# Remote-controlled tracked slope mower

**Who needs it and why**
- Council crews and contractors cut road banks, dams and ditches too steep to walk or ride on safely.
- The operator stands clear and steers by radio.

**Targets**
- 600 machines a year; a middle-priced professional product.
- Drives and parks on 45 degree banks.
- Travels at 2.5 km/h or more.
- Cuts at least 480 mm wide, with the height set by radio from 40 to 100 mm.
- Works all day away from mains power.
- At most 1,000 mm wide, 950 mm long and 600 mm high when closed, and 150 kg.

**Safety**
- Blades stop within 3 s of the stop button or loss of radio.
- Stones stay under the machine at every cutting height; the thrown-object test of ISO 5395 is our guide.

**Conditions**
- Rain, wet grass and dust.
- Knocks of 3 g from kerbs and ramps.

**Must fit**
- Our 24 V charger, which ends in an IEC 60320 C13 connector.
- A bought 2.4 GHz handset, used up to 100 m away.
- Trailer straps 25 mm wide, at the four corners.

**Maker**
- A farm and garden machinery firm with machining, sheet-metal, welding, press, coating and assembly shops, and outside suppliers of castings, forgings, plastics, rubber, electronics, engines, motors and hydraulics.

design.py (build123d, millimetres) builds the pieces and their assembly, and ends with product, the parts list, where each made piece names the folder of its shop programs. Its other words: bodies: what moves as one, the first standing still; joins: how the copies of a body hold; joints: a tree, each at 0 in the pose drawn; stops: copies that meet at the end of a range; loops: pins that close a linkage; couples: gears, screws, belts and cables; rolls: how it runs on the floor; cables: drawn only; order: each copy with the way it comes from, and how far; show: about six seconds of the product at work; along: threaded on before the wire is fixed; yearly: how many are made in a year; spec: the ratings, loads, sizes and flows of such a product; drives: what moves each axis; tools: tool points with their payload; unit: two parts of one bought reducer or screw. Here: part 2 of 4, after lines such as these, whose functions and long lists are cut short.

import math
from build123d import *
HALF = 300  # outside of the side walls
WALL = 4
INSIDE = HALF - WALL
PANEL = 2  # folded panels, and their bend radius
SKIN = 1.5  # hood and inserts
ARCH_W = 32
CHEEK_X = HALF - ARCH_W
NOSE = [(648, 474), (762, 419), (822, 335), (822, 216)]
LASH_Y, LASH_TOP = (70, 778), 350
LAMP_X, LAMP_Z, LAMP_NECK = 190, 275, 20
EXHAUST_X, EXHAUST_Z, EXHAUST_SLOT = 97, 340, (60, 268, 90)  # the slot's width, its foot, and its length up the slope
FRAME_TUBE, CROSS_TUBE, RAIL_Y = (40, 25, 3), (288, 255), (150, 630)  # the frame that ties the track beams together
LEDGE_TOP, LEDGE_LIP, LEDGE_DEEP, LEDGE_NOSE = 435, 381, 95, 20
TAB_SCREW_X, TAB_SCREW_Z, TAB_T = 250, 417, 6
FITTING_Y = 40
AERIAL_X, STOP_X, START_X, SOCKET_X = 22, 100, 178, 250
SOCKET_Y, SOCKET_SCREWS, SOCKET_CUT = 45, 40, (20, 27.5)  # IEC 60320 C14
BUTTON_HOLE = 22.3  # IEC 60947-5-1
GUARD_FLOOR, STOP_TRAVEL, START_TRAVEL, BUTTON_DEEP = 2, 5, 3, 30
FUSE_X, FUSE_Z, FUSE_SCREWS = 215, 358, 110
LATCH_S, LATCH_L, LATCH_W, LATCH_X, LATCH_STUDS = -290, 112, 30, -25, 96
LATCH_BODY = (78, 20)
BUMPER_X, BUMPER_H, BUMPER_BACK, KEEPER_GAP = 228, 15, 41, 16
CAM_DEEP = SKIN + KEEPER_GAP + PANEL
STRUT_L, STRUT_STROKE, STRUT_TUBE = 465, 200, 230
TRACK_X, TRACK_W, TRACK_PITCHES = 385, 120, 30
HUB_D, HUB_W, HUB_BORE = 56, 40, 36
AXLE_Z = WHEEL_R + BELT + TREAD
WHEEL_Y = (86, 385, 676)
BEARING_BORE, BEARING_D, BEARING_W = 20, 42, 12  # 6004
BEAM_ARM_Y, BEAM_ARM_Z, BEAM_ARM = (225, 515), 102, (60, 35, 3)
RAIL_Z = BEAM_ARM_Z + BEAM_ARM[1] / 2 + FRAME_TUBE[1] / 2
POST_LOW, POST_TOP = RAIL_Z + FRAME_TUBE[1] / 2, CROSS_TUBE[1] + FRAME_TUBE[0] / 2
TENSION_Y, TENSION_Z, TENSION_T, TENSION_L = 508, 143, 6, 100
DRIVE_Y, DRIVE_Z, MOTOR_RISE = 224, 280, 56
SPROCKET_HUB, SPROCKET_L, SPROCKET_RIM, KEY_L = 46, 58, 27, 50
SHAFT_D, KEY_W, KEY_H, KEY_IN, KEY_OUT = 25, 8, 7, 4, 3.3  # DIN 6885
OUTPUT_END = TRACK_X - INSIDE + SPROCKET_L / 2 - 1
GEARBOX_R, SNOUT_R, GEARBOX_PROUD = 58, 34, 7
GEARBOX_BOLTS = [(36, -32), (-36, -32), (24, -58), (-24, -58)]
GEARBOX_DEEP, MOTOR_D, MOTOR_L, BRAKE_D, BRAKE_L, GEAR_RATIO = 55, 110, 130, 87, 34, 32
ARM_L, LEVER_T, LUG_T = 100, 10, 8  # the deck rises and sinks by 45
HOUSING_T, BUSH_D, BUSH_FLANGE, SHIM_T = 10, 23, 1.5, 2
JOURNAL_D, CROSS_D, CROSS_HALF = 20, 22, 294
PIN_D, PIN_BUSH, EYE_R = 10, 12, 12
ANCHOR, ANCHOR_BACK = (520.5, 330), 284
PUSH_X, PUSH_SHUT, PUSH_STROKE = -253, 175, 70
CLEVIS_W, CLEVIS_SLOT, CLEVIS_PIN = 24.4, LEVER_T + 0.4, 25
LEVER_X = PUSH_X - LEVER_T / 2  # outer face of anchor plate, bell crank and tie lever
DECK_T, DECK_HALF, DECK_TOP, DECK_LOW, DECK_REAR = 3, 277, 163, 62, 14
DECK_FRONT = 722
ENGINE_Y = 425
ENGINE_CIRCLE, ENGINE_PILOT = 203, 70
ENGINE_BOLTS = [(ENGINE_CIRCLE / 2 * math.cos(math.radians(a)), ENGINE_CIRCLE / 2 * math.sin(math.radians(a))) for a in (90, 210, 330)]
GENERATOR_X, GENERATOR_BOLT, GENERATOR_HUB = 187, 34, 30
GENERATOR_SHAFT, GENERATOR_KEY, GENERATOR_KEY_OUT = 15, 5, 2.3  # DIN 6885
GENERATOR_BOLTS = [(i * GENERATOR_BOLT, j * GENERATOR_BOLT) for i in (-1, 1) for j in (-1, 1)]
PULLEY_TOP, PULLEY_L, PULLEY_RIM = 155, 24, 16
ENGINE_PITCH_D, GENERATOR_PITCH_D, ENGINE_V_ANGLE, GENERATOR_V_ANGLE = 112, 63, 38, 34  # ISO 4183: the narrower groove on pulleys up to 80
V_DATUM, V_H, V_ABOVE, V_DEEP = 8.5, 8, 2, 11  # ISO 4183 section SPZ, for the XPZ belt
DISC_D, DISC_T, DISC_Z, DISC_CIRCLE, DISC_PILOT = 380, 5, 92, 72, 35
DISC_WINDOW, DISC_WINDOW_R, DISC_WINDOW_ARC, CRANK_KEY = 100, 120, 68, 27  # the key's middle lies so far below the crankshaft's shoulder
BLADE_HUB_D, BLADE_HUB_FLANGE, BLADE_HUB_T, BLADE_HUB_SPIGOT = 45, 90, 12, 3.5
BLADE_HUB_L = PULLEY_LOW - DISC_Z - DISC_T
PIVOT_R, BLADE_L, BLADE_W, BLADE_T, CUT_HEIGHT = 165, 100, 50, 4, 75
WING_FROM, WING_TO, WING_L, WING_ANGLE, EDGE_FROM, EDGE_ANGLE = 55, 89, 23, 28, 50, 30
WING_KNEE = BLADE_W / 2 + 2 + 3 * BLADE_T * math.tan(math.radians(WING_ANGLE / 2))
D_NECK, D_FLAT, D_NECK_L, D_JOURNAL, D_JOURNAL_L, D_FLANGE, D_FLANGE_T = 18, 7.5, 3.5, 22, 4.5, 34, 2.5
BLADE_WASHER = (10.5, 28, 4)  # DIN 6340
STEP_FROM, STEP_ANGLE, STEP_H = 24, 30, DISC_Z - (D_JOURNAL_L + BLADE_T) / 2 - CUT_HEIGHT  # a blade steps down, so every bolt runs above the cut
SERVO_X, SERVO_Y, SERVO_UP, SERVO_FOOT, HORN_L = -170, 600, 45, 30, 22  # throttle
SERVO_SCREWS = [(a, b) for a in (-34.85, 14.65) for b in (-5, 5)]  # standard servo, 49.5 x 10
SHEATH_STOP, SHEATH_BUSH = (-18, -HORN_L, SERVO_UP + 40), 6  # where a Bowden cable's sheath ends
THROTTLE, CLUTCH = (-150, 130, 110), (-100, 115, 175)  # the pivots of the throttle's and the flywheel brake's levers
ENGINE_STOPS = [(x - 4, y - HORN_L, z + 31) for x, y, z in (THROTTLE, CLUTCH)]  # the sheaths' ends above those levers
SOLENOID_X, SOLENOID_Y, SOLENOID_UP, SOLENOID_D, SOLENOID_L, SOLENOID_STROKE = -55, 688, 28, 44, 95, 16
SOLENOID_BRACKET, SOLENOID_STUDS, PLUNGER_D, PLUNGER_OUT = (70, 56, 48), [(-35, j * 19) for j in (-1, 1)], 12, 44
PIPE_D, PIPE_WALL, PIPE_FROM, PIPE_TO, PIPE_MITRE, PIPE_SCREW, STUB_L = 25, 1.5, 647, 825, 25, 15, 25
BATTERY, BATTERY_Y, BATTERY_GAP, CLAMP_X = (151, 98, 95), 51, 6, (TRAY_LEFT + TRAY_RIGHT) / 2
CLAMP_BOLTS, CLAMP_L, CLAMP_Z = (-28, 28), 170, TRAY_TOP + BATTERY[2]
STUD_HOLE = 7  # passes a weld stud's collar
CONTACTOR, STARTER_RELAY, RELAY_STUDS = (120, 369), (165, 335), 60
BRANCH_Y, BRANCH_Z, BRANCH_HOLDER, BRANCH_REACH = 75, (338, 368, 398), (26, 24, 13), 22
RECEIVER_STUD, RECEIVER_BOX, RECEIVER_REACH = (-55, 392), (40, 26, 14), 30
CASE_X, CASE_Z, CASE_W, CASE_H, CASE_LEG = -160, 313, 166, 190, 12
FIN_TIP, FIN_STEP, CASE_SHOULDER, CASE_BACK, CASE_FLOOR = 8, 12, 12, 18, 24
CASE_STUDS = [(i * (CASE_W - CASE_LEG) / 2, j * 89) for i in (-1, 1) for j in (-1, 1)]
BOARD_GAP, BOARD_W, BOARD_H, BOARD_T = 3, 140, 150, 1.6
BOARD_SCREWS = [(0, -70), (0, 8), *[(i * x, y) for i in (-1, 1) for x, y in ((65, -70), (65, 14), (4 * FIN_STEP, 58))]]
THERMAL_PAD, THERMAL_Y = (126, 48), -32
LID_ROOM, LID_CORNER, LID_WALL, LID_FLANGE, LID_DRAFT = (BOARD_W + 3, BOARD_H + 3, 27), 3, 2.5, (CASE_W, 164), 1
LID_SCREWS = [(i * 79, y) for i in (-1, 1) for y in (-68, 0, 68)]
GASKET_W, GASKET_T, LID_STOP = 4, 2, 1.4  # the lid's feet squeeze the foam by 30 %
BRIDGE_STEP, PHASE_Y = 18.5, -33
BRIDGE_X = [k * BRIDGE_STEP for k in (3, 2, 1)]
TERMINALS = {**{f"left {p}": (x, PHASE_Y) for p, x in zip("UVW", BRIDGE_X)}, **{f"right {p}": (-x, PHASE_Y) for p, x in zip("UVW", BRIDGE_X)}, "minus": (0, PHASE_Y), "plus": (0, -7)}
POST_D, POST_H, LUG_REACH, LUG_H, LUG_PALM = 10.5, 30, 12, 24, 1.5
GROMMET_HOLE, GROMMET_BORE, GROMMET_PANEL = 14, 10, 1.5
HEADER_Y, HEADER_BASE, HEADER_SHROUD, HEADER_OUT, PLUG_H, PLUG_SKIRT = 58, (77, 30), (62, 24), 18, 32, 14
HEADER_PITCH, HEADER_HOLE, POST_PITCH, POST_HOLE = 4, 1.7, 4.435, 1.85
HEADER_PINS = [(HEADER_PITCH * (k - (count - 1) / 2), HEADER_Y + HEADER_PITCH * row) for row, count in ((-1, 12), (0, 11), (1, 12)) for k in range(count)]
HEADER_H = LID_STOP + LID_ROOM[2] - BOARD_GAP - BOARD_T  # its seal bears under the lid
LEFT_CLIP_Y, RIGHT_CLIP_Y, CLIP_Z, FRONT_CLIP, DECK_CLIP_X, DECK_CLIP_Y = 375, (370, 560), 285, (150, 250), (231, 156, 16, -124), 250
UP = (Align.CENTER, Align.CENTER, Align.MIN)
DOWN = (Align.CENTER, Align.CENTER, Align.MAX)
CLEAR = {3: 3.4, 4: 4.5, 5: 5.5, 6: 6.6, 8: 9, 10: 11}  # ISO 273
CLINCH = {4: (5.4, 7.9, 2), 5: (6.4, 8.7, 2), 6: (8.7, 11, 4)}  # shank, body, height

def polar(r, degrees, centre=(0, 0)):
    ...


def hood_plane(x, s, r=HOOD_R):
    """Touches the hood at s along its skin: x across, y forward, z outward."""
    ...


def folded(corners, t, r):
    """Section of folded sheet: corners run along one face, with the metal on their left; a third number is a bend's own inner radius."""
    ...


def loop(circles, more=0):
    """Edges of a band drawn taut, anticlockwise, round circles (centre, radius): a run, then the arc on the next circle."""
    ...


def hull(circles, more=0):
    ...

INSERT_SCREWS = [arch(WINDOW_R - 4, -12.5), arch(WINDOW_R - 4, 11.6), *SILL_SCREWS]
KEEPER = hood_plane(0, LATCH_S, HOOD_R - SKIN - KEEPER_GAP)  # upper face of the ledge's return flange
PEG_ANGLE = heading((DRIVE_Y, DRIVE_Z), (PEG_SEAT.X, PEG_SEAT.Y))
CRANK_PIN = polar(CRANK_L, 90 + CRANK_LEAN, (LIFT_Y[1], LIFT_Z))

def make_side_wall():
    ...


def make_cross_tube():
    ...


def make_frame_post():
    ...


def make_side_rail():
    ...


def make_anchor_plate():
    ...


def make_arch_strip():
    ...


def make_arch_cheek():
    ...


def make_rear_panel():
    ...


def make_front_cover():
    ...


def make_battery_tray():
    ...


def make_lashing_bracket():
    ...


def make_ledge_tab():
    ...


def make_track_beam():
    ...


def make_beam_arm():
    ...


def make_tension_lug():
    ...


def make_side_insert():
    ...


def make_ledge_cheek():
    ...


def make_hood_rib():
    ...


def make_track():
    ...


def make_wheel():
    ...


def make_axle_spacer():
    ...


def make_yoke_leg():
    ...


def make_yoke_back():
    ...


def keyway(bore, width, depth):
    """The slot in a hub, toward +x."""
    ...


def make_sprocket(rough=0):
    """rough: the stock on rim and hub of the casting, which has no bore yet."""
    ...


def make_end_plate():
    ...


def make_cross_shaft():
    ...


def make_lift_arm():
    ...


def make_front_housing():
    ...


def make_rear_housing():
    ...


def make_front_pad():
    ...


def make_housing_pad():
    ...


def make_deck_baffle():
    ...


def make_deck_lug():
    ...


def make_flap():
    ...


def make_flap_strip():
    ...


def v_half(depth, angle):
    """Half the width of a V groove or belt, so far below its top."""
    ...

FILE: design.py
def make_blade_hub():
    with BuildPart() as hub:
        Cylinder(BLADE_HUB_FLANGE / 2, BLADE_HUB_T, align=UP)
        Cylinder(BLADE_HUB_D / 2, BLADE_HUB_L, align=UP)
        fillet(hub.edges().filter_by(GeomType.CIRCLE).group_by(Axis.Z)[1].sort_by(SortBy.RADIUS)[0], 3)
        Cylinder(DISC_PILOT / 2 - 0.05, BLADE_HUB_SPIGOT, align=DOWN)
        Hole(SHAFT_D / 2)
        ends = hub.edges().filter_by(GeomType.CIRCLE).group_by(Axis.Z)
        chamfer(ends[0] + ends[-1], 0.5)
        with PolarLocations(DISC_CIRCLE / 2, 3, 30):
            Hole(8 / 2)
        with BuildSketch():
            add(keyway(SHAFT_D, KEY_W, KEY_OUT))
        extrude(amount=BLADE_HUB_L, both=True, mode=Mode.SUBTRACT)
    return hub.part


def d_shape(play):
    with BuildSketch() as shape:
        Circle(D_NECK / 2 + play)
        with Locations((-D_FLAT - play, 0)):
            Rectangle(D_NECK, D_NECK, align=(Align.MAX, Align.CENTER), mode=Mode.SUBTRACT)
    return shape.sketch


def make_blade_disc():
    hole = d_shape(0.15)
    window = CenterArc((0, 0), DISC_WINDOW_R, -DISC_WINDOW_ARC / 2, DISC_WINDOW_ARC)
    with BuildPart() as disc:
        with BuildSketch():
            Circle(DISC_D / 2)
            with PolarLocations(PIVOT_R, 2):
                add(hole, mode=Mode.SUBTRACT)
            with PolarLocations(0, 2, 90):
                SlotArc(window, DISC_WINDOW, mode=Mode.SUBTRACT)  # less for the brake to stop; the blades pull on the full web between
        extrude(amount=DISC_T)
        Hole(DISC_PILOT / 2 + 0.1)
        with PolarLocations(DISC_CIRCLE / 2, 3, 30):
            Hole(CLEAR[8] / 2)
    return disc.part


def make_blade(ground=True):
    half, radius, knee = BLADE_W / 2, 2 * BLADE_T, (WING_KNEE, 0)
    with BuildPart() as blade:
        with BuildSketch(Plane.XZ):
            add(folded([(0, STEP_H), (STEP_FROM, STEP_H), (STEP_FROM + STEP_H / math.tan(math.radians(STEP_ANGLE)), 0), (BLADE_L, 0)], BLADE_T, radius))
        extrude(amount=half, both=True)
        with BuildSketch(Plane.XY.offset(STEP_H)):
            Circle(half)
            Rectangle(BLADE_W, BLADE_W, align=(Align.MIN, Align.CENTER), mode=Mode.SUBTRACT)
        extrude(amount=BLADE_T)
        with BuildSketch(Plane.YZ.offset(WING_FROM)):  # wing that lifts the grass
            add(folded([(0, 0), knee, polar(WING_L, WING_ANGLE, knee)], BLADE_T, radius))
        extrude(amount=WING_TO - WING_FROM)
        if ground:
            with BuildSketch(Plane.YZ.offset(EDGE_FROM)):  # cutting edge; the disc turns clockwise from above
                Polygon((-half, 0), (BLADE_T / math.tan(math.radians(EDGE_ANGLE)) - half, BLADE_T), (-half, BLADE_T), align=None)
            extrude(amount=BLADE_L, mode=Mode.SUBTRACT)
        Hole(D_JOURNAL / 2 + 0.2)
    return blade.part


def make_blade_spacer():
    neck = d_shape(0)
    with BuildPart() as spacer:
        with BuildSketch():
            add(neck)
        extrude(amount=D_NECK_L)
        Cylinder(D_JOURNAL / 2, D_JOURNAL_L, align=DOWN)
        with Locations((0, 0, -D_JOURNAL_L)):
            Cylinder(D_FLANGE / 2, D_FLANGE_T, align=DOWN)
        Hole(10.5 / 2)
    return spacer.part


# ---- Electrics, all
def make_battery_clamp():
    half = BATTERY[1] / 2 - 4
    with BuildPart() as clamp:
        with BuildSketch(Plane.YZ):
            add(folded([(-half, 12), (-half, 0), (half, 0), (half, 12)], PANEL, PANEL))
        extrude(amount=CLAMP_L / 2, both=True)
        with Locations(*[(0, y) for y in CLAMP_BOLTS]):
            Hole(CLEAR[6] / 2)
    return clamp.part


def case_section():
    """The extrusion: a plate on two legs, with fins; the board's screws go into its shoulders and the three thick fins."""
    half, leg, shoulder = CASE_W / 2, CASE_W / 2 - CASE_LEG, BOARD_W / 2 - 9
    fins = [(k * FIN_STEP + side * ((1 if k % 4 else 3.5) + taper), y) for k in range(-4, 5) for side, taper, y in ((-1, 0.5, CASE_BACK), (-1, 0, FIN_TIP), (1, 0, FIN_TIP), (1, 0.5, CASE_BACK))]
    right = [(shoulder, CASE_BACK), (shoulder, CASE_SHOULDER), (leg, CASE_SHOULDER), (leg, PANEL), (half, PANEL), (half, CASE_FLOOR)]
    return [*fins, *right, *[(-x, y) for x, y in reversed(right)]]


def make_controller_case():
    with BuildPart() as case:
        with BuildSketch():
            Polygon(*case_section(), align=None)
        extrude(amount=CASE_H / 2, both=True)
        with Locations(*[Plane((x, CASE_FLOOR, z), z_dir=(0, 1, 0)) for x, z in BOARD_SCREWS + LID_SCREWS]):
            Hole(3 / 2, 7.5)  # blind, so they don't leak
        with Locations(*[Plane((x, CASE_FLOOR, z), z_dir=(0, 1, 0)) for x, z in CASE_STUDS]):
            Hole(STUD_HOLE / 2)
    return case.part


def lid_form(wall=0):
    """The room under the lid, or with a wall its outside."""
    wide, high, deep = LID_ROOM
    with BuildPart() as form:
        with BuildSketch():
            RectangleRounded(wide + 2 * wall, high + 2 * wall, LID_CORNER + wall)
        extrude(amount=deep + wall, taper=LID_DRAFT)
        fillet(form.edges().group_by(Axis.Z)[-1], 1 + wall)
    return form.part


def make_controller_lid():
    outside, room = lid_form(LID_WALL), lid_form()
    with BuildPart() as lid:
        with BuildSketch():
            RectangleRounded(*LID_FLANGE, 5)
        extrude(amount=LID_WALL)
        add(outside)
        fillet(lid.faces().filter_by(Plane.XY).sort_by(Axis.Z)[1].inner_wires()[0].edges(), 1)
        add(room, mode=Mode.SUBTRACT)
        with Locations(*LID_SCREWS):
            Cylinder(2.9, LID_STOP, align=DOWN)
            Hole(3.2 / 2)
        with BuildSketch(Plane.XY.offset(LID_ROOM[2] + GROMMET_PANEL)):  # sunk to the grommets' groove
            with Locations((0, PHASE_Y)):
                SlotCenterToCenter(2 * BRIDGE_X[0], GROMMET_HOLE + 6)
            with Locations(TERMINALS["plus"]):
                Circle(GROMMET_HOLE / 2 + 3)
        extrude(amount=LID_WALL, mode=Mode.SUBTRACT)
        fillet(lid.faces().filter_by(Plane.XY).group_by(Axis.Z)[-2].edges(), 0.7)
        with Locations(*TERMINALS.values()):
            Hole(GROMMET_HOLE / 2)
        with BuildSketch(Plane.XY.offset(LID_ROOM[2])), Locations((0, HEADER_Y)):
            RectangleRounded(HEADER_SHROUD[0] + 2, HEADER_SHROUD[1] + 2, 5)
        extrude(amount=LID_WALL, mode=Mode.SUBTRACT)
    return lid.part


def make_lid_gasket():
    wide, high, _ = LID_ROOM
    with BuildPart() as gasket:
        with BuildSketch():
            RectangleRounded(wide + 2 * GASKET_W, high + 2 * GASKET_W, LID_CORNER + GASKET_W)
            RectangleRounded(wide, high, LID_CORNER, mode=Mode.SUBTRACT)
        extrude(amount=GASKET_T)
    return gasket.part


def make_main_board():
    with BuildPart() as board:
        with BuildSketch():
            RectangleRounded(BOARD_W, BOARD_H, 2)
        extrude(amount=BOARD_T)
        with Locations(*BOARD_SCREWS):
            Hole(3.2 / 2)
        with Locations(*HEADER_PINS):
            Hole(HEADER_HOLE / 2)
        with Locations(*TERMINALS.values()), GridLocations(POST_PITCH, POST_PITCH, 3, 3):
            Hole(POST_HOLE / 2)
    return board.part


def make_thermal_pad():
    with BuildPart() as pad:
        Box(*THERMAL_PAD, BOARD_GAP, align=UP)
    return pad.part


# ---- Bought units. The gearmotor's z is its output, which points out through the wall at z = 0
def make_gearbox_case():
    motor = (0, MOTOR_RISE)
    with BuildPart() as case:
        with BuildSketch():
            add(hull([((0, 0), 48), (motor, GEARBOX_R)]))
        extrude(amount=-GEARBOX_DEEP)
        with BuildSketch():
            for bolt in GEARBOX_BOLTS:
                add(hull([((0, 0), 30), (bolt, 10)]))
        extrude(amount=-14)
        with Locations(motor):
            Cylinder(GEARBOX_R, WALL + GEARBOX_PROUD, align=UP)
        chamfer(case.edges().group_by(Axis.Z)[-1], 2.5)
        Cylinder(SNOUT_R, WALL + GEARBOX_PROUD + 3, align=UP)
        Cone(SNOUT_R - 2, SNOUT_R - 7, TRACK_X - INSIDE - SPROCKET_L / 2 - 2, align=UP)  # holds the output's bearings and lip seal
        with Locations((0, 0, -36)):
            Cylinder(44.5, 17, align=UP, mode=Mode.SUBTRACT)
            Cylinder(15.05, 200, align=UP, mode=Mode.SUBTRACT)
        with Locations((*motor, -19)):
            Cylinder(11.5, GEARBOX_DEEP, align=DOWN, mode=Mode.SUBTRACT)
        with Locations(*GEARBOX_BOLTS):
            Hole(8 / 2, 14)
    return case.part


def make_gearbox_output():
    shoulder = OUTPUT_END - SPROCKET_L + 1
    with BuildPart() as output:
        with Locations((0, 0, -35.5)):
            Cylinder(44, 16, align=UP)
            Cylinder(15, shoulder + 35.5, align=UP)
        Cylinder(SHAFT_D / 2 - 0.01, OUTPUT_END, align=UP)
        chamfer(output.edges().group_by(Axis.Z)[-1], 1)
        with BuildSketch(Plane.YZ.offset(SHAFT_D / 2 - KEY_IN)), Locations((0, TRACK_X - INSIDE)):
            SlotOverall(KEY_L, KEY_W, rotation=90)
        extrude(amount=KEY_H, mode=Mode.SUBTRACT)
        with Locations((0, 0, OUTPUT_END)):
            Hole(10 / 2, 24)
    return output.part


def make_motor_stator():
    with BuildPart() as stator:
        Cylinder(MOTOR_D / 2 - 4, MOTOR_L, align=DOWN)
        with Locations((0, 0, -6), (0, 0, 6 - MOTOR_L)):
            Cylinder(MOTOR_D / 2, 12)
        with Locations((0, 0, -MOTOR_L / 2)), PolarLocations(MOTOR_D / 2 - 3, 20):
            Box(5, 4, MOTOR_L - 24)
        with Locations((0, 0, -MOTOR_L / 2)):
            Cylinder(28, MOTOR_L - 39, mode=Mode.SUBTRACT)
        Hole(7.55)
    return stator.part


def make_motor_rotor():
    with BuildPart() as rotor:
        Cylinder(7.5, MOTOR_L + 1, align=DOWN)
        Cylinder(11, GEARBOX_DEEP - 19.5, align=UP)  # pinion
        with Locations((0, 0, -MOTOR_L / 2)):
            Cylinder(27.5, MOTOR_L - 40)
        with Locations((0, 0, -MOTOR_L - 0.5)):
            Cylinder(28, 5, align=DOWN)  # brake disc
    return rotor.part


def make_motor_brake():
    with BuildPart() as brake:
        Cylinder(BRAKE_D / 2, BRAKE_L, align=DOWN)
        chamfer(brake.edges().sort_by(Axis.Z)[0], 2)
        Hole(28.5, 6)
    return brake.part


def make_engine_block():
    bore = 95  # height of the cylinder's axis
    filler = (-112, -88)
    with BuildPart() as block:
        with BuildSketch():
            Circle(95)
            for bolt in ENGINE_BOLTS:
                add(hull([((0, 0), 50), (bolt, 12)]))
        extrude(amount=16)
        Cylinder(ENGINE_PILOT / 2, 7, align=DOWN)
        Cone(84, 90, 60, align=UP)  # sump
        with Locations((0, 0, 60)):
            Cylinder(93, 8)
            Cone(90, 84, 90, align=UP)
        with BuildSketch(Plane.XZ.offset(-60)), Locations((0, bore)):
            RectangleRounded(84, 84, 25)
        extrude(amount=-140)
        with BuildSketch(*[Plane.XZ.offset(-y) for y in range(100, 190, 10)]), Locations((0, bore)):
            RectangleRounded(108, 108, 15)  # cooling fins
        extrude(amount=-3)
        with BuildSketch(Plane.XZ.offset(-190)), Locations((0, bore)):
            RectangleRounded(108, 108, 12)  # head
        extrude(amount=-32)
        with BuildSketch(Plane.XZ.offset(-222)), Locations((0, bore)):
            RectangleRounded(76, 84, 18)  # valve cover
        extrude(amount=-24, taper=10)
        with Locations(Plane((-40, 200, THROTTLE[2]), z_dir=(-1, 0, 0)), Plane((40, 205, bore), z_dir=(1, 0, 0))):
            Cylinder(16, 25, align=UP)  # inlet and exhaust ports
        with Locations((-110, -10, 105)):
            Box(130, 70, 10, align=UP)  # bracket for the tank
        with BuildSketch(Plane.XY.offset(24)):
            add(hull([((-50, -55), 16), (filler, 13)]))
        extrude(amount=24)
        with Locations((*filler, 24)):
            Cylinder(13, 150, align=UP)  # oil filler, clear of the shroud
        with Locations((84, -60, 140)):
            Cylinder(30, 10, align=UP)  # flange for the starter
        with Locations((0, 0, 75)):
            Cylinder(62, 80, mode=Mode.SUBTRACT)
        Hole(15.05)
        with Locations(*[Plane((*p, 0), z_dir=(0, 0, -1)) for p in ENGINE_BOLTS]):
            Hole(8 / 2, 16)
    return block.part


def sheath_tab(stop, reach):
    """The engine's abutment for a Bowden cable's sheath."""
    with BuildPart() as tab:
        with BuildSketch(Plane.XY.offset(stop[2])), Locations(stop[:2]):
            add(hull([((0, 0), 7), (reach, 10)]))
            Circle(SHEATH_BUSH / 2, mode=Mode.SUBTRACT)
        extrude(amount=-PANEL)
    return tab.part


def make_engine_shroud():
    tab = sheath_tab(ENGINE_STOPS[1], (18, 0))
    with BuildPart() as shroud:
        with BuildSketch(Plane.XY.offset(150)):
            add(hull([((0, 0), 120), ((0, 165), 62)]))
        extrude(amount=72)
        fillet(shroud.edges().group_by(Axis.Z)[-1], 28)
        with Locations((0, 0, 222)):
            Cone(94, 82, 55, align=UP)  # recoil starter
        fillet(shroud.edges().group_by(Axis.Z)[-1], 12)
        with Locations((0, 0, 277)), PolarLocations(54, 20):
            Box(28, 6, 12, mode=Mode.SUBTRACT)  # air inlet
        with Locations((0, 0, 150)):
            Cylinder(81, 60, align=UP, mode=Mode.SUBTRACT)
        with Locations(Plane((80, 30, 245), z_dir=(1, 0, 0))):
            Cylinder(7, 30, align=UP)
        with Locations(Plane((112, 30, 245), z_dir=(0, 1, 0))):
            Cylinder(9, 70)  # pull handle
        with Locations(Plane(CLUTCH, z_dir=(-1, 0, 0))):
            Cylinder(8, 22, align=DOWN)
            Hole(3.05, 12)
        add(tab)
    return shroud.part


def make_engine_tank():
    with BuildPart() as tank:
        with Locations((-170, -10, 115)):
            Box(86, 170, 115, align=UP)
        fillet(tank.edges(), 18)
        with Locations((-170, -30, 230)):
            Cylinder(27, 20, align=UP)  # cap
        fillet(tank.edges().group_by(Axis.Z)[-1], 4)
    return tank.part


def make_engine_air_box():
    x, y, z = THROTTLE
    tab = sheath_tab(ENGINE_STOPS[0], (14, 14))
    with BuildPart() as box:
        with Locations((x, y - 22, z - 30)):
            Box(85, 120, 68, align=(Align.MIN,) * 3)  # carburettor and filter
        fillet(box.edges(), 8)
        with Locations(Plane(THROTTLE, z_dir=(-1, 0, 0))):
            Hole(3.05, 12)
        add(tab)
    return box.part


def make_engine_silencer():
    y, z, bend = PIPE_FROM - ENGINE_Y, EXHAUST_Z - DECK_TOP, 22
    with BuildPart() as silencer:
        with Locations((EXHAUST_X, 170, 95)):
            Box(64, 125, 90)
        fillet(silencer.edges(), 14)
        with BuildLine(Plane.YZ.offset(EXHAUST_X)) as outlet:
            FilletPolyline((y - bend, 130), (y - bend, z), (y + STUB_L, z), radius=bend)
        with BuildSketch(Plane.XY.offset(130)), Locations((EXHAUST_X, y - bend)):
            Circle(PIPE_D / 2 - PIPE_WALL - 0.1)
            Circle(8, mode=Mode.SUBTRACT)
        sweep(path=outlet.line)
        with Locations(Plane((EXHAUST_X + PIPE_D / 2, y + PIPE_SCREW, z), z_dir=(1, 0, 0))):
            Hole(5 / 2, PIPE_D / 2)
    return silencer.part


def make_engine_starter():
    with BuildPart() as starter:
        with Locations((100, -72, 140)):
            Cylinder(29, 95, align=DOWN)
        fillet(starter.edges().group_by(Axis.Z)[0], 5)
    return starter.part


def make_crankshaft():
    shoulder, end = PULLEY_TOP - DECK_TOP, DISC_Z + 8 - DECK_TOP
    with BuildPart() as crank:
        with Locations((0, 0, end)):
            Cylinder(SHAFT_D / 2 - 0.01, -end, align=UP)
        chamfer(crank.edges().sort_by(Axis.Z)[0], 1)
        with Locations((0, 0, shoulder)):
            Cylinder(15, 200, align=UP)
        with Locations((0, 0, 75)):
            Cylinder(55, 79)  # webs
        with Locations((0, 0, 160)):
            Cylinder(78, 40, align=UP)  # flywheel
        with BuildSketch(Plane.YZ.offset(SHAFT_D / 2 - KEY_IN)), Locations((0, shoulder - CRANK_KEY)):
            SlotOverall(KEY_L, KEY_W, rotation=90)
        extrude(amount=KEY_H, mode=Mode.SUBTRACT)
        with Locations(Plane((0, 0, end), z_dir=(0, 0, -1))):
            Hole(9.525 / 2, 30)  # 3/8-24 UNF
    return crank.part


def make_throttle_lever():
    with BuildPart() as arm:
        with BuildSketch(Plane.XY.offset(3)):
            add(hull([((0, 0), 7), ((-HORN_L, 0), 4)]))
        extrude(amount=2)
        with Locations((0, 0, 3)):
            Cylinder(3, 14.5, align=DOWN)
    return arm.part


def make_generator_case():
    with BuildPart() as case:
        Cylinder(54, 105, align=UP)
        with Locations((0, 0, 9), (0, 0, 98)):
            Cylinder(60, 18)
        with Locations((0, 0, 53)), PolarLocations(56, 24):
            Box(7, 4, 72)
        with Locations((0, 0, 107)):
            Box(60, 70, 18, align=UP)  # rectifier and regulator
        Cylinder(17.5, 2.5, align=DOWN)
        with Locations((0, 0, 55)):
            Cylinder(33, 61, mode=Mode.SUBTRACT)
            Cylinder(10.05, 70, align=DOWN, mode=Mode.SUBTRACT)
        with Locations(*[Plane((*p, 0), z_dir=(0, 0, -1)) for p in GENERATOR_BOLTS]):
            Hole(8 / 2, 16)
    return case.part


def make_generator_rotor():
    shoulder = PULLEY_TOP - DECK_TOP
    with BuildPart() as rotor:
        with Locations((0, 0, shoulder)):
            Cylinder(GENERATOR_SHAFT / 2 - 0.01, PULLEY_L - 1, align=DOWN)
            Cylinder(10, 60, align=UP)
        chamfer(rotor.edges().sort_by(Axis.Z)[0], 0.6)
        with Locations((0, 0, 55)):
            Cylinder(32.5, 60)
        with BuildSketch(Plane.YZ.offset(GENERATOR_SHAFT / 2 - 3)), Locations((0, shoulder - 11)):
            SlotOverall(16, GENERATOR_KEY, rotation=90)
        extrude(amount=GENERATOR_KEY, mode=Mode.SUBTRACT)
        with Locations(Plane((0, 0, shoulder - PULLEY_L + 1), z_dir=(0, 0, -1))):
            Hole(6 / 2, 16)
    return rotor.part


def make_v_belt():
    pulleys = [((0, 0), ENGINE_PITCH_D / 2), ((GENERATOR_X, 0), GENERATOR_PITCH_D / 2)]
    path = Wire(loop(pulleys))
    top, low = v_half(0, ENGINE_V_ANGLE), v_half(V_H, ENGINE_V_ANGLE)
    start, way = path.position_at(0), path.tangent_at(0)
    with BuildPart() as belt:
        with BuildSketch(Plane(start, x_dir=(way.Y, -way.X, 0), z_dir=way)):
            Polygon((V_ABOVE, -top), (V_ABOVE, top), (V_ABOVE - V_H, low), (V_ABOVE - V_H, -low), align=None)
        sweep(path=path)
    return belt.part


def clevis(length, slot):
    """A fork about a pin along x, with its root toward z."""
    with BuildPart() as fork:
        with BuildSketch(Plane.YZ):
            Circle(10)
            Rectangle(20, length, align=(Align.CENTER, Align.MIN))
            Circle(PIN_D / 2 + 0.05, mode=Mode.SUBTRACT)
        extrude(amount=CLEVIS_W / 2, both=True)
        Box(CLEVIS_SLOT, 22, 2 * slot, mode=Mode.SUBTRACT)
    return fork.part


def make_push_rod_housing():
    """The rear pin is the origin and runs along x; the rod points along z, and the motor lies toward y."""
    fork = clevis(16, 14)
    with BuildPart() as housing:
        with BuildSketch(Plane.XY.offset(14)), Locations((0, 19)):
            SlotCenterToCenter(38, 44, rotation=90)
        extrude(amount=30)
        fillet(housing.edges().group_by(Axis.Z)[0] + housing.edges().group_by(Axis.Z)[-1], 2.5)
        add(fork)
        with Locations((0, 0, 44)):
            Cylinder(14, PUSH_SHUT - 72, align=UP)
            with Locations((0, 38)):
                Cylinder(17, 58, align=UP)
        with Locations((0, 38, 14)):
            Cylinder(5, 11, align=DOWN)  # cable gland
        with Locations((0, 0, 44)):
            Cylinder(10.1, PUSH_SHUT, align=UP, mode=Mode.SUBTRACT)
    return housing.part


def make_push_rod():
    fork = clevis(24, 18)
    with BuildPart() as rod:
        add(fork.mirror(Plane.XY))
        with Locations((0, 0, -24)):
            Cylinder(9.9, PUSH_SHUT - 69, align=DOWN)
    return rod.part


def strut_eye(way):
    with BuildPart() as eye:
        with BuildSketch(Plane.YZ):
            Circle(6)
            with Locations((0, 8 * way)):
                Rectangle(9.6, 16)
            Circle(3.05, mode=Mode.SUBTRACT)
        extrude(amount=3, both=True)
    return eye.part


def make_strut_tube():
    eye = strut_eye(1)
    with BuildPart() as tube:
        with Locations((0, 0, 16)):
            Cylinder(7.5, STRUT_TUBE, align=UP)
        fillet(tube.edges().filter_by(GeomType.CIRCLE), 2)
        with Locations((0, 0, STRUT_TUBE)):
            Cylinder(6, STRUT_STROKE + 8, align=DOWN, mode=Mode.SUBTRACT)
            Cylinder(3.05, 16, align=UP, mode=Mode.SUBTRACT)
        add(eye)
    return tube.part


def make_strut_rod():
    eye = strut_eye(-1)
    with BuildPart() as rod:
        with Locations((0, 0, STRUT_TUBE - STRUT_L)):
            Cylinder(3, STRUT_L - STRUT_TUBE - 15, align=UP)
            Cylinder(5.9, 8, align=DOWN)  # piston
        add(eye)
    return rod.part


def make_latch_housing():
    with BuildPart() as housing:
        with BuildSketch():
            RectangleRounded(LATCH_L, LATCH_W, 2)
        extrude(amount=4)
        chamfer(housing.edges().group_by(Axis.Z)[-1], 1)
        with BuildSketch():
            SlotOverall(*LATCH_BODY)
        extrude(amount=-KEEPER_GAP)
        with BuildSketch(Plane.XY.offset(4)), Locations((5, 0)):  # seam round the handle
            SlotOverall(79, 19)
            SlotOverall(76.6, 16.6, mode=Mode.SUBTRACT)
        extrude(amount=-2, mode=Mode.SUBTRACT)
        with GridLocations(LATCH_STUDS, 0, 2, 1):
            Cylinder(2, 9, align=DOWN)
        with Locations((LATCH_X, 0, 4)):
            Hole(8.3, 4)
            Hole(6.05)
    return housing.part


def make_latch_barrel():
    with BuildPart() as barrel:
        Cylinder(8, 4.5, align=UP)
        Cylinder(6, CAM_DEEP, align=DOWN)
        Box(8, 8, CAM_DEEP + 2.8, align=DOWN)
        with Locations((0, 0, 4.5)):
            Box(2, 9, 4, mode=Mode.SUBTRACT)
        with Locations(Plane((0, 0, -CAM_DEEP - 2.8), z_dir=(0, 0, -1))):
            Hole(4 / 2, 9)
    return barrel.part


def make_latch_cam():
    with BuildPart() as cam:
        with BuildSketch():
            add(hull([((0, 0), 10), ((0, -39), 8)]))
            Rectangle(8.1, 8.1, mode=Mode.SUBTRACT)
        extrude(amount=-3)
        top = cam.faces().sort_by(Axis.Z)[-1]
        chamfer(top.outer_wire().edges(), 3.7, 1, reference=top)  # a ramp of 15 degrees draws the hood down on its bumpers
    return cam.part


def make_bumper():
    with BuildPart() as bumper:  # drawn free: the latched hood squeezes it by 0.3
        Cone(7.5, 4, BUMPER_H, align=UP)
        Cylinder(2, 10, align=DOWN)
    return bumper.part


def make_stop_guard():
    r, wall, front, high, lip = 35, 4.5, 24, 26, 5
    with BuildPart() as guard:  # a horseshoe, open toward the operator above a low lip
        with BuildSketch():
            Circle(r)
            Rectangle(2 * r, r, align=(Align.CENTER, Align.MAX), mode=Mode.SUBTRACT)
            Rectangle(2 * r, front, align=(Align.CENTER, Align.MAX))
        extrude(amount=high)
        fillet(guard.edges().filter_by(Axis.X).group_by(Axis.Z)[-1].sort_by(Axis.Y)[0], 12)
        with BuildSketch(Plane.XY.offset(lip)):
            Circle(r - wall)
            Rectangle(2 * (r - wall), r, align=(Align.CENTER, Align.MAX))
        extrude(amount=high, mode=Mode.SUBTRACT)
        Cylinder(front + wall, lip, align=UP)
        with BuildSketch(Plane.XY.offset(GUARD_FLOOR)):
            Circle(r - wall)
            Rectangle(2 * r, r, align=(Align.CENTER, Align.MAX), mode=Mode.SUBTRACT)
            Rectangle(2 * (r - wall), front - wall, align=(Align.CENTER, Align.MAX))
            Circle(front)
        extrude(amount=lip, mode=Mode.SUBTRACT)
        fillet(guard.faces().sort_by(Axis.Z)[-1].edges().filter_by(GeomType.CIRCLE), 1.8)
        Hole(BUTTON_HOLE / 2)
    return guard.part


def button_body(collar, stem):
    with BuildPart() as body:
        Cylinder(14.75, collar, align=UP)
        fillet(body.edges().sort_by(Axis.Z)[-1], 1.2)
        Cylinder(11, 16, align=DOWN)
        Cylinder(10, BUTTON_DEEP, align=DOWN)  # contacts
        with Locations((0, 0, collar)):
            Hole(stem / 2 + 0.1, collar + 4)
    return body.part


def make_stop_body():
    return button_body(8, 18)


def make_stop_head():
    with BuildPart() as head:
        with Locations((0, 0, 8 + STOP_TRAVEL)):
            Cylinder(20, 11, align=UP)
        fillet(head.edges().sort_by(Axis.Z)[-1], 6)
        with Locations((0, 0, 19 + STOP_TRAVEL)):
            Hole(10, 0.6)  # the inset of the cap
        with Locations((0, 0, STOP_TRAVEL - 4)):
            Cylinder(9, 13, align=UP)
    return head.part


def make_start_body():
    return button_body(7, 18)


def make_start_head():
    with BuildPart() as head:
        with Locations((0, 0, 7 + START_TRAVEL)):
            Cylinder(14.5, 6, align=UP)
        fillet(head.edges().sort_by(Axis.Z)[-1], 3)
        with Locations((0, 0, START_TRAVEL - 4)):
            Cylinder(9, 12, align=UP)
    return head.part


def make_aerial():
    with BuildPart() as aerial:
        Cylinder(24, 14, align=UP)
        fillet(aerial.edges().sort_by(Axis.Z)[-1], 2.5)
        Cylinder(25, 1.5, align=UP)  # its base
        Cylinder(6, 14, align=DOWN)
    return aerial.part

def make_charge_socket():
    with BuildPart() as socket:
        with BuildSketch():
            for side in (-1, 1):
                add(hull([((0, side * 6), 11.5), ((0, side * SOCKET_SCREWS / 2), 6)]))
            RectangleRounded(24, 31, 4)
        extrude(amount=3)
        with BuildSketch():
            RectangleRounded(21, 29, 3)  # rim round the well
        extrude(amount=5)
        with BuildSketch():
            RectangleRounded(SOCKET_CUT[0] - 0.4, SOCKET_CUT[1] - 0.4, 2.3)
        extrude(amount=-16)
        with BuildSketch(Plane.XY.offset(5)):
            Polygon((-8.3, -12.3), (3.3, -12.3), (8.3, -7.3), (8.3, 7.3), (3.3, 12.3), (-8.3, 12.3), align=None)
        extrude(amount=-18.5, mode=Mode.SUBTRACT)
        with Locations((-2, -7, -24), (-2, 7, -24), (2, 0, -24)):
            Box(4, 2, 25, align=UP)  # pins and tabs
        with GridLocations(0, SOCKET_SCREWS, 1, 2):
            Hole(CLEAR[3] / 2)
    return socket.part


def make_lamp():
    with BuildPart() as lamp:
        Cylinder(28, 9, align=UP)
        fillet(lamp.edges().sort_by(Axis.Z)[-1], 5)
        Cylinder(LAMP_NECK / 2, 18, align=DOWN)
    return lamp.part


def make_battery():
    with BuildPart() as battery:
        with BuildSketch():
            RectangleRounded(*BATTERY[:2], 3)
        extrude(amount=BATTERY[2])
        with Locations((BATTERY[0] / 2 - 13, 0, BATTERY[2])), GridLocations(0, 56, 1, 2):
            Cylinder(6, 5, align=UP)  # terminals
    return battery.part


def relay(can, high):
    """A coil can on a mounting tab, with two power studs and the coil's tab on its cap."""
    with BuildPart() as unit:
        with BuildSketch():
            SlotCenterToCenter(RELAY_STUDS, 16, rotation=90)
        extrude(amount=2)
        Cylinder(can / 2, high - 12, align=UP)
        with Locations((0, 0, high - 12)):
            Box(can, can, 12, align=UP)
        with Locations((0, 0, high)), GridLocations(24, 0, 2, 1):
            Cylinder(3, 10, align=UP)
        with Locations((0, can / 2, high - 6)):
            Box(10, 8, 6)
        with GridLocations(0, RELAY_STUDS, 1, 2):
            Hole(STUD_HOLE / 2)
    return unit.part


def make_contactor():
    return relay(42, 46)


def make_starter_relay():
    return relay(38, 38)


def make_fuse_holder():
    with BuildPart() as holder:
        with BuildSketch():
            RectangleRounded(FUSE_SCREWS + 16, 28, 4)
        extrude(amount=4)
        with BuildSketch():
            RectangleRounded(FUSE_SCREWS - 22, 28, 4)
        extrude(amount=18)
        with Locations((0, 0, 18)):
            Box(40, 18, 8, align=UP)  # the fuse
            with GridLocations(61, 0, 2, 1):
                Cylinder(4, 12, align=UP)
        with GridLocations(FUSE_SCREWS, 0, 2, 1):
            Hole(CLEAR[4] / 2)
    return holder.part


def eared_box(size, reach):
    """A case beside an ear for a weld stud."""
    with BuildPart() as case:
        with BuildSketch():
            add(hull([((0, 0), 7), ((reach, 0), 7)]))
        extrude(amount=2)
        with Locations((reach, 0)):
            Box(*size, align=UP)
        Hole(STUD_HOLE / 2)
    return case.part


def make_branch_fuse():
    case = eared_box(BRANCH_HOLDER, BRANCH_REACH)
    with BuildPart() as holder:
        add(case)
        with Locations((BRANCH_REACH, 0, BRANCH_HOLDER[2])):
            Box(BRANCH_HOLDER[0] - 4, 9, 5, align=UP)  # cap over the fuse
    return holder.part


def make_receiver():
    case = eared_box(RECEIVER_BOX, RECEIVER_REACH)
    with BuildPart() as receiver:
        add(case)
        with Locations(Plane((RECEIVER_REACH + RECEIVER_BOX[0] / 2, 0, RECEIVER_BOX[2] / 2), z_dir=(1, 0, 0))):
            Cylinder(4, 10, align=UP)  # SMA socket
    return receiver.part


def make_solenoid_case():
    with BuildPart() as case:
        Cylinder(SOLENOID_D / 2, SOLENOID_L, align=DOWN)
        chamfer(case.edges().sort_by(Axis.Z)[0], 2)
        Cylinder(10, 18, align=UP)
        with Locations((0, 0, 18)):
            Hole(PLUNGER_D / 2 + 0.05, 18 + PLUNGER_OUT + SOLENOID_STROKE)
    return case.part


def make_solenoid_plunger():
    with BuildPart() as plunger:
        Cylinder(PLUNGER_D / 2, 2 * PLUNGER_OUT)
        chamfer(plunger.edges().filter_by(GeomType.CIRCLE), 0.5)
        with Locations(Plane.XZ * Location((0, PLUNGER_OUT - 6))):
            Hole(2.5)  # for the cable's nipple
    return plunger.part


def make_terminal_post():
    with BuildPart() as post:  # its pins are soldered through the board
        Box(12, 12, 4, align=UP)
        Cylinder(POST_D / 2, POST_H, align=UP)
        chamfer(post.edges().sort_by(Axis.Z)[-1], 0.5)
        with Locations((0, 0, POST_H)):
            Hole(6 / 2, 14)
    return post.part


def make_cable_lug():
    with BuildPart() as lug:
        with BuildSketch():
            add(hull([((0, 0), 6), ((0, LUG_REACH), 5)]))
        extrude(amount=LUG_PALM)
        Hole(6.4 / 2)
        with Locations((0, LUG_REACH)):
            Cylinder(5, LUG_H, align=UP)
        with Locations((0, LUG_REACH, LUG_H)):
            Hole(4.1, 14)
    return lug.part


def make_harness_socket():
    with BuildPart() as socket:  # its pins are soldered through the board
        with BuildSketch():
            RectangleRounded(*HEADER_BASE, 3)
        extrude(amount=HEADER_H)
        with BuildSketch(Plane.XY.offset(HEADER_H)):
            RectangleRounded(*HEADER_SHROUD, 4)
            RectangleRounded(HEADER_SHROUD[0] - 4, HEADER_SHROUD[1] - 4, 2, mode=Mode.SUBTRACT)
        extrude(amount=HEADER_OUT)
        with BuildSketch(Plane.YZ), Locations((HEADER_SHROUD[1] / 2, HEADER_H + HEADER_OUT - 9)):
            Polygon((0, 0), (0.7, 0), (0, 3), align=None)  # barb for the plug's latch
        extrude(amount=3, both=True)
    return socket.part


def make_harness_plug():
    wide, high = HEADER_SHROUD
    with BuildPart() as plug:  # the origin is on the shroud's rim
        with BuildSketch(Plane.XY.offset(-PLUG_SKIRT)):
            RectangleRounded(wide + 3.2, high + 3.2, 5.6)
        extrude(amount=PLUG_H)
        with BuildSketch():
            RectangleRounded(wide + 0.2, high + 0.2, 4.1)
            RectangleRounded(wide - 4.2, high - 4.2, 1.9, mode=Mode.SUBTRACT)
        extrude(amount=-PLUG_SKIRT, mode=Mode.SUBTRACT)
        with Locations((0, high / 2 + 1, 0)):
            with GridLocations(13, 0, 2, 1):
                Box(1, 2, PLUG_SKIRT, align=DOWN, mode=Mode.SUBTRACT)  # frees the latch
            with Locations((0, 0, -9.1)):
                Box(7, 2, 4, align=UP, mode=Mode.SUBTRACT)
    return plug.part


def make_tube_plug():
    wide, high, wall = FRAME_TUBE
    with BuildPart() as plug:
        with BuildSketch():
            RectangleRounded(wide, high, 2 * wall)
        extrude(amount=3)
        chamfer(plug.edges().group_by(Axis.Z)[-1], 1)
        with BuildSketch():
            RectangleRounded(wide - 2 * wall, high - 2 * wall, wall)
            RectangleRounded(wide - 2 * wall - 4, high - 2 * wall - 4, 1, mode=Mode.SUBTRACT)
        extrude(amount=-12)
    return plug.part


def make_shim():
    with BuildPart() as shim:
        with BuildSketch():
            Circle(15)
            Circle(JOURNAL_D / 2, mode=Mode.SUBTRACT)
            Rectangle(JOURNAL_D - 1.2, 15, align=(Align.CENTER, Align.MIN), mode=Mode.SUBTRACT)
        extrude(amount=SHIM_T)
    return shim.part


def make_servo_case():
    with BuildPart() as case:
        with Locations((-10.1, 0, -26.7)):
            Box(40.4, 20, 36.7, align=UP)
        with Locations((-10.1, 0, 0)):
            Box(56, 20, 2.5, align=UP)
        with Locations(*SERVO_SCREWS):
            Hole(CLEAR[3] / 2)
        with Locations((0, 0, 10)):
            Hole(3.05, 4)
    return case.part


def make_servo_horn():
    with BuildPart() as horn:
        with BuildSketch(Plane.XY.offset(14)):
            add(hull([((0, 0), 6), ((-HORN_L, 0), 3.5)]))
        extrude(amount=3)
        with Locations((0, 0, 6.2)):
            Cylinder(3, 8, align=UP)
    return horn.part


def make_grommet():
    with BuildPart() as grommet:  # stretched over its post, it seals
        with Locations((0, 0, 0.75), (0, 0, -GROMMET_PANEL - 0.75)):
            Cylinder(GROMMET_HOLE / 2 + 2, 1.5)
        Cylinder(GROMMET_HOLE / 2, GROMMET_PANEL, align=DOWN)
        Hole(GROMMET_BORE / 2)
    return grommet.part


def make_sheath_bush():
    with BuildPart() as bush:
        Cylinder(SHEATH_BUSH / 2 + 1.5, 6, align=UP)
        Cylinder(SHEATH_BUSH / 2, PANEL + 1, align=DOWN)
        Hole(1.6)
    return bush.part


def make_bearing_inner_ring():
    with BuildPart() as ring:  # with its row of balls
        Cylinder(13.5, BEARING_W, align=UP)
        with Locations((0, 0, BEARING_W / 2)):
            Cylinder(18, 6)
        Hole(BEARING_BORE / 2)
    return ring.part


def make_bearing_outer_ring():
    with BuildPart() as ring:  # with its two seals
        Cylinder(BEARING_D / 2, BEARING_W, align=UP)
        Hole(13.6)
        with Locations((0, 0, BEARING_W / 2)):
            Cylinder(18.02, 6.04, mode=Mode.SUBTRACT)
    return ring.part


def make_cable_clip():
    with BuildPart() as clip:
        with BuildSketch(Plane.YZ):
            with Locations((-8, 0)):
                Rectangle(24, 1.6, align=(Align.MIN, Align.MIN))
            with Locations((16, 6)):
                Circle(6)
                Circle(4, mode=Mode.SUBTRACT)
        extrude(amount=6, both=True)
        Hole(STUD_HOLE / 2)
    return clip.part


# ---- Standard parts
def shank(d, length):
    with BuildPart() as bar:
        Cylinder(d / 2, length, align=DOWN)
        chamfer(bar.edges().sort_by(Axis.Z)[0], min(0.12 * d, 0.6))
    return bar.part


def hexagon(flats, high):
    with BuildPart() as head:
        with BuildSketch():
            RegularPolygon(flats / 2, 6, major_radius=False)
        extrude(amount=high)
        Cone(flats / 2 + high, flats / 2, high, align=UP, mode=Mode.INTERSECT)
    return head.part


def make_hex_bolt(d, length):
    flats, high = {6: (10, 4), 8: (13, 5.3), 9.525: (14.3, 6), 10: (16, 6.4)}[d]
    parts = [hexagon(flats, high), shank(d, length)]
    with BuildPart() as bolt:
        add(parts)
    return bolt.part


def make_socket_screw(d, length, button=False):
    head, high, key = {3: (5.7, 1.65, 2), 4: (7.6, 2.2, 2.5), 5: (9.5, 2.75, 3)}[d] if button else {3: (5.5, 3, 2.5), 5: (8.5, 5, 4), 6: (10, 6, 5), 8: (13, 8, 6)}[d]
    bar = shank(d, length)
    with BuildPart() as screw:
        if button:
            with BuildSketch(Plane.XZ):
                with BuildLine():
                    Polyline((0.22 * head, high), (0, high), (0, 0), (head / 2, 0), (head / 2, 0.15 * high))
                    RadiusArc((head / 2, 0.15 * high), (0.22 * head, high), -0.6 * head)
                make_face()
            revolve(axis=Axis.Z)
        else:
            Cylinder(head / 2, high, align=UP)
            chamfer(screw.edges().sort_by(Axis.Z)[-1], 0.08 * d)
        with BuildSketch(Plane.XY.offset(high)):
            RegularPolygon(key / 2, 6, major_radius=False)
        extrude(amount=-0.55 * high, mode=Mode.SUBTRACT)
        add(bar)
    return screw.part


SHOULDER = {6: (5, 0.8, 9.5, 10, 4.5, 3), 8: (6, 1, 11, 13, 5.5, 4), 10: (8, 1.25, 13, 16, 7, 5)}  # ISO 7379: thread, pitch, its length, head, its height, key


def make_shoulder_screw(d, length):
    thread, _, reach, head, high, key = SHOULDER[d]
    bar = shank(thread, reach)
    with BuildPart() as screw:
        Cylinder(d / 2 - 0.01, length, align=UP)
        with Locations((0, 0, length)):
            Cylinder(head / 2, high, align=UP)
        with BuildSketch(Plane.XY.offset(length + high)):
            RegularPolygon(key / 2, 6, major_radius=False)
        extrude(amount=-0.6 * high, mode=Mode.SUBTRACT)
        add(bar)
    return screw.part


def make_nut(d, locking=False):
    flats, high, collar = {3: (5.5, 2.4, 1.6), 4: (7, 3.2, 1.8), 5: (8, 4.7, 1.5), 6: (10, 5.2, 1.8), 8: (13, 6.8, 2.4), 10: (16, 8.4, 3), 12: (16, 4, 0), 20: (30, 10, 0), 22: (26, 6, 0)}[d]
    body = hexagon(flats, high)
    with BuildPart() as nut:
        add(body)
        if locking:
            with Locations((0, 0, high)):
                Cone(0.47 * flats, 0.4 * flats, collar, align=UP)
        Hole(d / 2)
    return nut.part


def make_flange_nut():
    body = hexagon(8, 5)
    with BuildPart() as nut:
        add(body)
        Cylinder(11.8 / 2, 1, align=UP)
        Hole(5 / 2)
    return nut.part


def make_ring(bore, outside, high):
    with BuildPart() as ring:
        Cylinder(outside / 2, high, align=UP)
        Hole(bore / 2)
    return ring.part


def make_clinch_nut(d):
    neck, body, high = CLINCH[d]
    with BuildPart() as nut:
        Cylinder(body / 2, high, align=UP)
        Cylinder(neck / 2, 0.9, align=DOWN)
        Hole(d / 2)
    return nut.part


def make_stud(length, welded=True):
    with BuildPart() as stud:
        Cylinder(5 / 2, length, align=UP)
        chamfer(stud.edges().sort_by(Axis.Z)[-1], 0.6)
        if welded:
            Cylinder(6.5 / 2, 1, align=UP)
    return stud.part


def make_flanged_bush():
    with BuildPart() as bush:
        Cylinder(15, BUSH_FLANGE, align=UP)
        Cylinder(BUSH_D / 2, HOUSING_T, align=DOWN)
        chamfer(bush.edges().sort_by(Axis.Z)[0], 0.4)
        Hole(JOURNAL_D / 2 + 0.01)
    return bush.part


def make_key(width, high, length):
    with BuildPart() as key:
        with BuildSketch():
            SlotOverall(length, width)
        extrude(amount=high)
        chamfer(key.faces().sort_by(Axis.Z)[0].edges() + key.faces().sort_by(Axis.Z)[-1].edges(), 0.3 if width > 6 else 0.25)
    return key.part


# ---- Placing
def at(point, way, x_dir=None):
    """z along way."""
    return Location(Plane(point, x_dir=x_dir or ((0, 1, 0) if way[0] else (1, 0, 0)), z_dir=way))


def plate(x, y=0, z=0):
    """A side plate, drawn in (y, z), with its left face at x."""
    return at((x, y, z), (1, 0, 0))


def pair(inner, thick, y=0, z=0):
    """The left and the right plate whose inner faces lie at that distance from the middle."""
    return [plate(-inner - thick, y, z), plate(inner, y, z)]


def outward(side, x, y, z):
    return at((side * x, y, z), (side, 0, 0), (0, side, 0))


def inward(side, x, y, z):
    return at((side * x, y, z), (-side, 0, 0), (0, -side, 0))


def toward(x, start, end):
    """At start, in the plane x, with z pointing to end and y above it."""
    return at((x, *start), (0, end[0] - start[0], end[1] - start[1]), (-1, 0, 0))


SIDES = (-1, 1)
X, Y, Z = (1, 0, 0), (0, 1, 0), (0, 0, 1)
LEFT, BACK, BELOW = (-1, 0, 0), (0, -1, 0), (0, 0, -1)
FLIP = Rot(180, 0, 0)
WHEELS = [(side, y) for side in SIDES for y in WHEEL_Y]
GEARMOTORS = [outward(side, INSIDE, DRIVE_Y, DRIVE_Z) for side in SIDES]
OUTPUTS = [place * Rot(0, 0, PEG_ANGLE if side > 0 else 180 - PEG_ANGLE) for side, place in zip(SIDES, GEARMOTORS)]
MOTORS = [place * Pos(0, MOTOR_RISE, -GEARBOX_DEEP) for place in GEARMOTORS]
SPROCKETS = [place * Pos(0, 0, TRACK_X - INSIDE) for place in OUTPUTS]
FLAPS = [at((0, DECK_REAR, DECK_TOP), BACK), at((0, DECK_FRONT, DECK_TOP), Y, LEFT)]
ENGINE = Pos(0, ENGINE_Y, DECK_TOP)
GENERATOR = Pos(GENERATOR_X, ENGINE_Y, DECK_TOP)
DISC = Pos(0, ENGINE_Y, DISC_Z)
PIVOTS = [DISC * Rot(0, 0, a) * Pos(PIVOT_R, 0, 0) for a in (0, 180)]
BRACKET = Pos(SERVO_X, SERVO_Y, DECK_TOP)
SERVO_SEAT = BRACKET * at((-PANEL, 0, SERVO_UP), LEFT)
SOLENOID_BASE = Pos(SOLENOID_X, SOLENOID_Y, DECK_TOP)
SOLENOID = SOLENOID_BASE * at((0, 0, SOLENOID_UP), LEFT)
SHEATH_ENDS = [BRACKET * Pos(*SHEATH_STOP), SOLENOID * Pos(0, 0, SOLENOID_BRACKET[0]), *[ENGINE * Pos(*p) for p in ENGINE_STOPS]]
PIPE = at((EXHAUST_X, PIPE_FROM, EXHAUST_Z), Y)
LEVERS = [ENGINE * at(pivot, LEFT) for pivot in (THROTTLE, CLUTCH)]
LATCH = Location(hood_plane(0, LATCH_S))
CAM = LATCH * Pos(LATCH_X, 0, -CAM_DEEP)
BUMPERS = [Location(KEEPER) * Pos(side * BUMPER_X, -BUMPER_BACK) for side in SIDES]
CASE = at((CASE_X, CASE_FLOOR, CASE_Z), Y, LEFT)
BOARD = CASE * Pos(0, 0, BOARD_GAP)
LID = CASE * Pos(0, 0, LID_STOP)
POSTS = {name: BOARD * Pos(*p, BOARD_T) for name, p in TERMINALS.items()}
HEADER = BOARD * Pos(0, HEADER_Y, BOARD_T)
PLUG = HEADER * Pos(0, 0, HEADER_H + HEADER_OUT)
CLAMP = Pos(CLAMP_X, BATTERY_Y, CLAMP_Z)
RELAYS = [at((CONTACTOR[0], PANEL, CONTACTOR[1]), Y, LEFT), at((*STARTER_RELAY, DECK_TOP), Z, Y)]
RELAY_FEET = [p * Pos(0, j * RELAY_STUDS / 2) for p in RELAYS for j in SIDES]
BUTTONS = [Pos(STOP_X, FITTING_Y, LEDGE_TOP + GUARD_FLOOR), Pos(START_X, FITTING_Y, LEDGE_TOP)]
CLIPS = [inward(-1, INSIDE, LEFT_CLIP_Y, CLIP_Z), *[inward(1, INSIDE, y, CLIP_Z) for y in RIGHT_CLIP_Y], *[at((s * FRONT_CLIP[0], NOSE[-1][0] - PANEL, FRONT_CLIP[1]), BACK, LEFT) for s in SIDES]]
DECK_CLIPS = [at((x, DECK_CLIP_Y, DECK_TOP), Z, Y) for x in DECK_CLIP_X]
BRANCHES = [inward(1, INSIDE, BRANCH_Y, z) for z in BRANCH_Z]
RECEIVER = at((RECEIVER_STUD[0], PANEL, RECEIVER_STUD[1]), Y)
FRAME_STUDS = [*[(p, 1.6) for p in CLIPS], *[(p, 2) for p in (*BRANCHES, *RELAY_FEET[:2], RECEIVER)]]  # with what lies under each nut
DECK_STUDS = [*[(p, 1.6) for p in DECK_CLIPS], *[(p, 2) for p in RELAY_FEET[2:]], *[(SOLENOID_BASE * Pos(*p), WALL) for p in SOLENOID_STUDS]]
TUBE_X = HALF + FRAME_TUBE[0] / 2
CLEVISES = [at((PUSH_X - k * CLEVIS_PIN / 2, *p), (k, 0, 0)) for k, p in ((1, ANCHOR), (-1, CRANK_PIN))]
KEY = Rot(0, 90, 0)  # lays a key along z, with its top toward +x

if __name__ == "__main__":
    side_wall, arch_strip, arch_cheek, lashing_bracket, ledge_tab = make_side_wall(), make_arch_strip(), make_arch_cheek(), make_lashing_bracket(), make_ledge_tab()
    track_beam, beam_arm, tension_lug, yoke_leg, yoke_back, side_insert = make_track_beam(), make_beam_arm(), make_tension_lug(), make_yoke_leg(), make_yoke_back(), make_side_insert()
    frame_post, side_rail, tube_plug, front_pad = make_frame_post(), make_side_rail(), make_tube_plug(), make_front_pad()
    track, wheel, axle_spacer, sprocket, end_plate = make_track(), make_wheel(), make_axle_spacer(), make_sprocket(), make_end_plate()
    gearbox_case, gearbox_output, motor_stator, motor_rotor, motor_brake = make_gearbox_case(), make_gearbox_output(), make_motor_stator(), make_motor_rotor(), make_motor_brake()
    cross_shaft, lift_arm, housing_pad, rear_housing, front_housing = make_cross_shaft(), make_lift_arm(), make_housing_pad(), make_rear_housing(), make_front_housing()
    flanged_bush, shim, clevis_bush, blade_washer = make_flanged_bush(), make_shim(), make_ring(PIN_D + 0.04, PIN_BUSH, LEVER_T), make_ring(*BLADE_WASHER)
    deck_baffle, deck_lug, flap, flap_strip, blade, blade_spacer = make_deck_baffle(), make_deck_lug(), make_flap(), make_flap_strip(), make_blade(), make_blade_spacer()
    ledge_cheek, hood_rib, strut_tube, strut_rod, bumper = make_ledge_cheek(), make_hood_rib(), make_strut_tube(), make_strut_rod(), make_bumper()
    battery, lamp, grommet, cable_clip, branch_fuse = make_battery(), make_lamp(), make_grommet(), make_cable_clip(), make_branch_fuse()
    sheath_bush, engine_lever, terminal_post, cable_lug = make_sheath_bush(), make_throttle_lever(), make_terminal_post(), make_cable_lug()
    board_spacer, head_spacer, foot_spacer = make_ring(3.2, 6, BOARD_GAP), make_ring(6.4, 12, 5), make_ring(6.4, 12, 8)
    inner_ring, outer_ring, pin_bush = make_bearing_inner_ring(), make_bearing_outer_ring(), make_ring(PIN_D + 0.04, PIN_BUSH, LUG_T)
    washer_10, washer_8, washer_4, spring_washer = make_ring(10.5, 20, 2), make_ring(8.4, 16, 1.6), make_ring(4.3, 12, 1), make_ring(10.2, 18.1, 2.2)
    bolt_10x25, bolt_10x30, bolt_10x100, bolt_8x16, clamp_bolt = (make_hex_bolt(*size) for size in ((10, 25), (10, 30), (10, TENSION_L), (8, 16), (6, 110)))
    button_3x10, button_4x8, button_4x12, button_5x10, button_5x12 = (make_socket_screw(*size, button=True) for size in ((3, 10), (4, 8), (4, 12), (5, 10), (5, 12)))
    cap_5x16, cap_6x12, cap_8x20 = make_socket_screw(5, 16), make_socket_screw(6, 12), make_socket_screw(8, 20)
    pin_10x10, pin_10x25, pin_8x25, pin_6x16, pin_6x12 = (make_shoulder_screw(*size) for size in ((10, 10), (10, CLEVIS_PIN), (8, 25), (6, 16), (6, 12)))
    nut_5, nut_10, nut_20, nut_22 = (make_nut(d) for d in (5, 10, 20, 22))
    lock_3, lock_4, lock_5, lock_6, lock_8, lock_10 = (make_nut(d, locking=True) for d in (3, 4, 5, 6, 8, 10))
    clinch_4, clinch_5, flange_nut, key = make_clinch_nut(4), make_clinch_nut(5), make_flange_nut(), make_key(KEY_W, KEY_H, KEY_L)
    weld_stud, case_stud, clinch_stud = make_stud(12), make_stud(30), make_stud(15, welded=False)

    assembly = Compound(children=[
        *[p * side_wall for p in pair(INSIDE, WALL)],  # Side wall
        *[p * arch_strip for p in pair(CHEEK_X, ARCH_W - WALL)],  # Arch strip
        *[p * arch_cheek for p in pair(CHEEK_X, WALL)],  # Arch cheek
        Location() * make_rear_panel(),  # Rear panel-1
        Location() * make_front_cover(),  # Front cover-1
        Location() * make_battery_tray(),  # Battery tray-1
        *[outward(s, HALF, y, LASH_TOP) * lashing_bracket for s in SIDES for y in LASH_Y],  # Lashing bracket
        *[at((s * TAB_SCREW_X, LEDGE_DEEP - PANEL, TAB_SCREW_Z), BACK, (s, 0, 0)) * ledge_tab for s in SIDES],  # Ledge tab
        at((-INSIDE, *CROSS_TUBE), X, Z) * make_cross_tube(),  # Cross tube-1
        *[Pos(s * TUBE_X, CROSS_TUBE[0], POST_LOW) * frame_post for s in SIDES],  # Frame post
        *[at((s * TUBE_X, RAIL_Y[0], RAIL_Z), Y) * side_rail for s in SIDES],  # Side rail
        *[at((s * TUBE_X, y, z), way) * tube_plug for y, z, way in ((RAIL_Y[0], RAIL_Z, BACK), (RAIL_Y[1], RAIL_Z, Y), (CROSS_TUBE[0], POST_TOP, Z)) for s in SIDES],  # Tube plug
        plate(LEVER_X) * make_anchor_plate(),  # Anchor plate-1
        *[Pos(s * TRACK_X, 0, 0) * track_beam for s in SIDES],  # Track beam
        *[outward(s, HALF, y, BEAM_ARM_Z) * beam_arm for s in SIDES for y in BEAM_ARM_Y],  # Beam arm
        *[at((s * TRACK_X, TENSION_Y, TENSION_Z), Y, LEFT) * tension_lug for s in SIDES],  # Tension lug
        *[p * weld_stud for p, _ in FRAME_STUDS],  # Weld stud
        *[p * cable_clip for p in CLIPS + DECK_CLIPS],  # Cable clip
        *[p * branch_fuse for p in BRANCHES[:2]],  # Branch fuse
        BRANCHES[2] * branch_fuse,  # Charge fuse-1
        RELAYS[0] * make_contactor(),  # Contactor-1
        RECEIVER * make_receiver(),  # Receiver-1
        *[p * Pos(0, 0, under) * flange_nut for p, under in FRAME_STUDS],  # Stud nut
        *[p * side_insert for p in pair(INSIDE - SKIN, SKIN)],  # Side insert
        *[outward(s, HALF, *p) * button_4x12 for s in SIDES for p in INSERT_SCREWS],  # Insert screw
        *[inward(s, INSIDE - SKIN, *p) * lock_4 for s in SIDES for p in INSERT_SCREWS],  # Insert nut
        *[at((s * LAMP_X, NOSE[-1][0], LAMP_Z), Y) * lamp for s in SIDES],  # Lamp
        *[at((s * LAMP_X, NOSE[-1][0] - PANEL, LAMP_Z), BACK) * nut_20 for s in SIDES],  # Lamp nut

        *[Pos(s * TRACK_X, 0, 0) * track for s in SIDES],  # Track
        *[outward(s, TRACK_X, y, AXLE_Z) * wheel for s, y in WHEELS],  # Wheel
        *[at((s * TRACK_X + k * HUB_W / 2, y, AXLE_Z), (-k, 0, 0)) * outer_ring for s, y in WHEELS for k in SIDES],  # Bearing outer ring
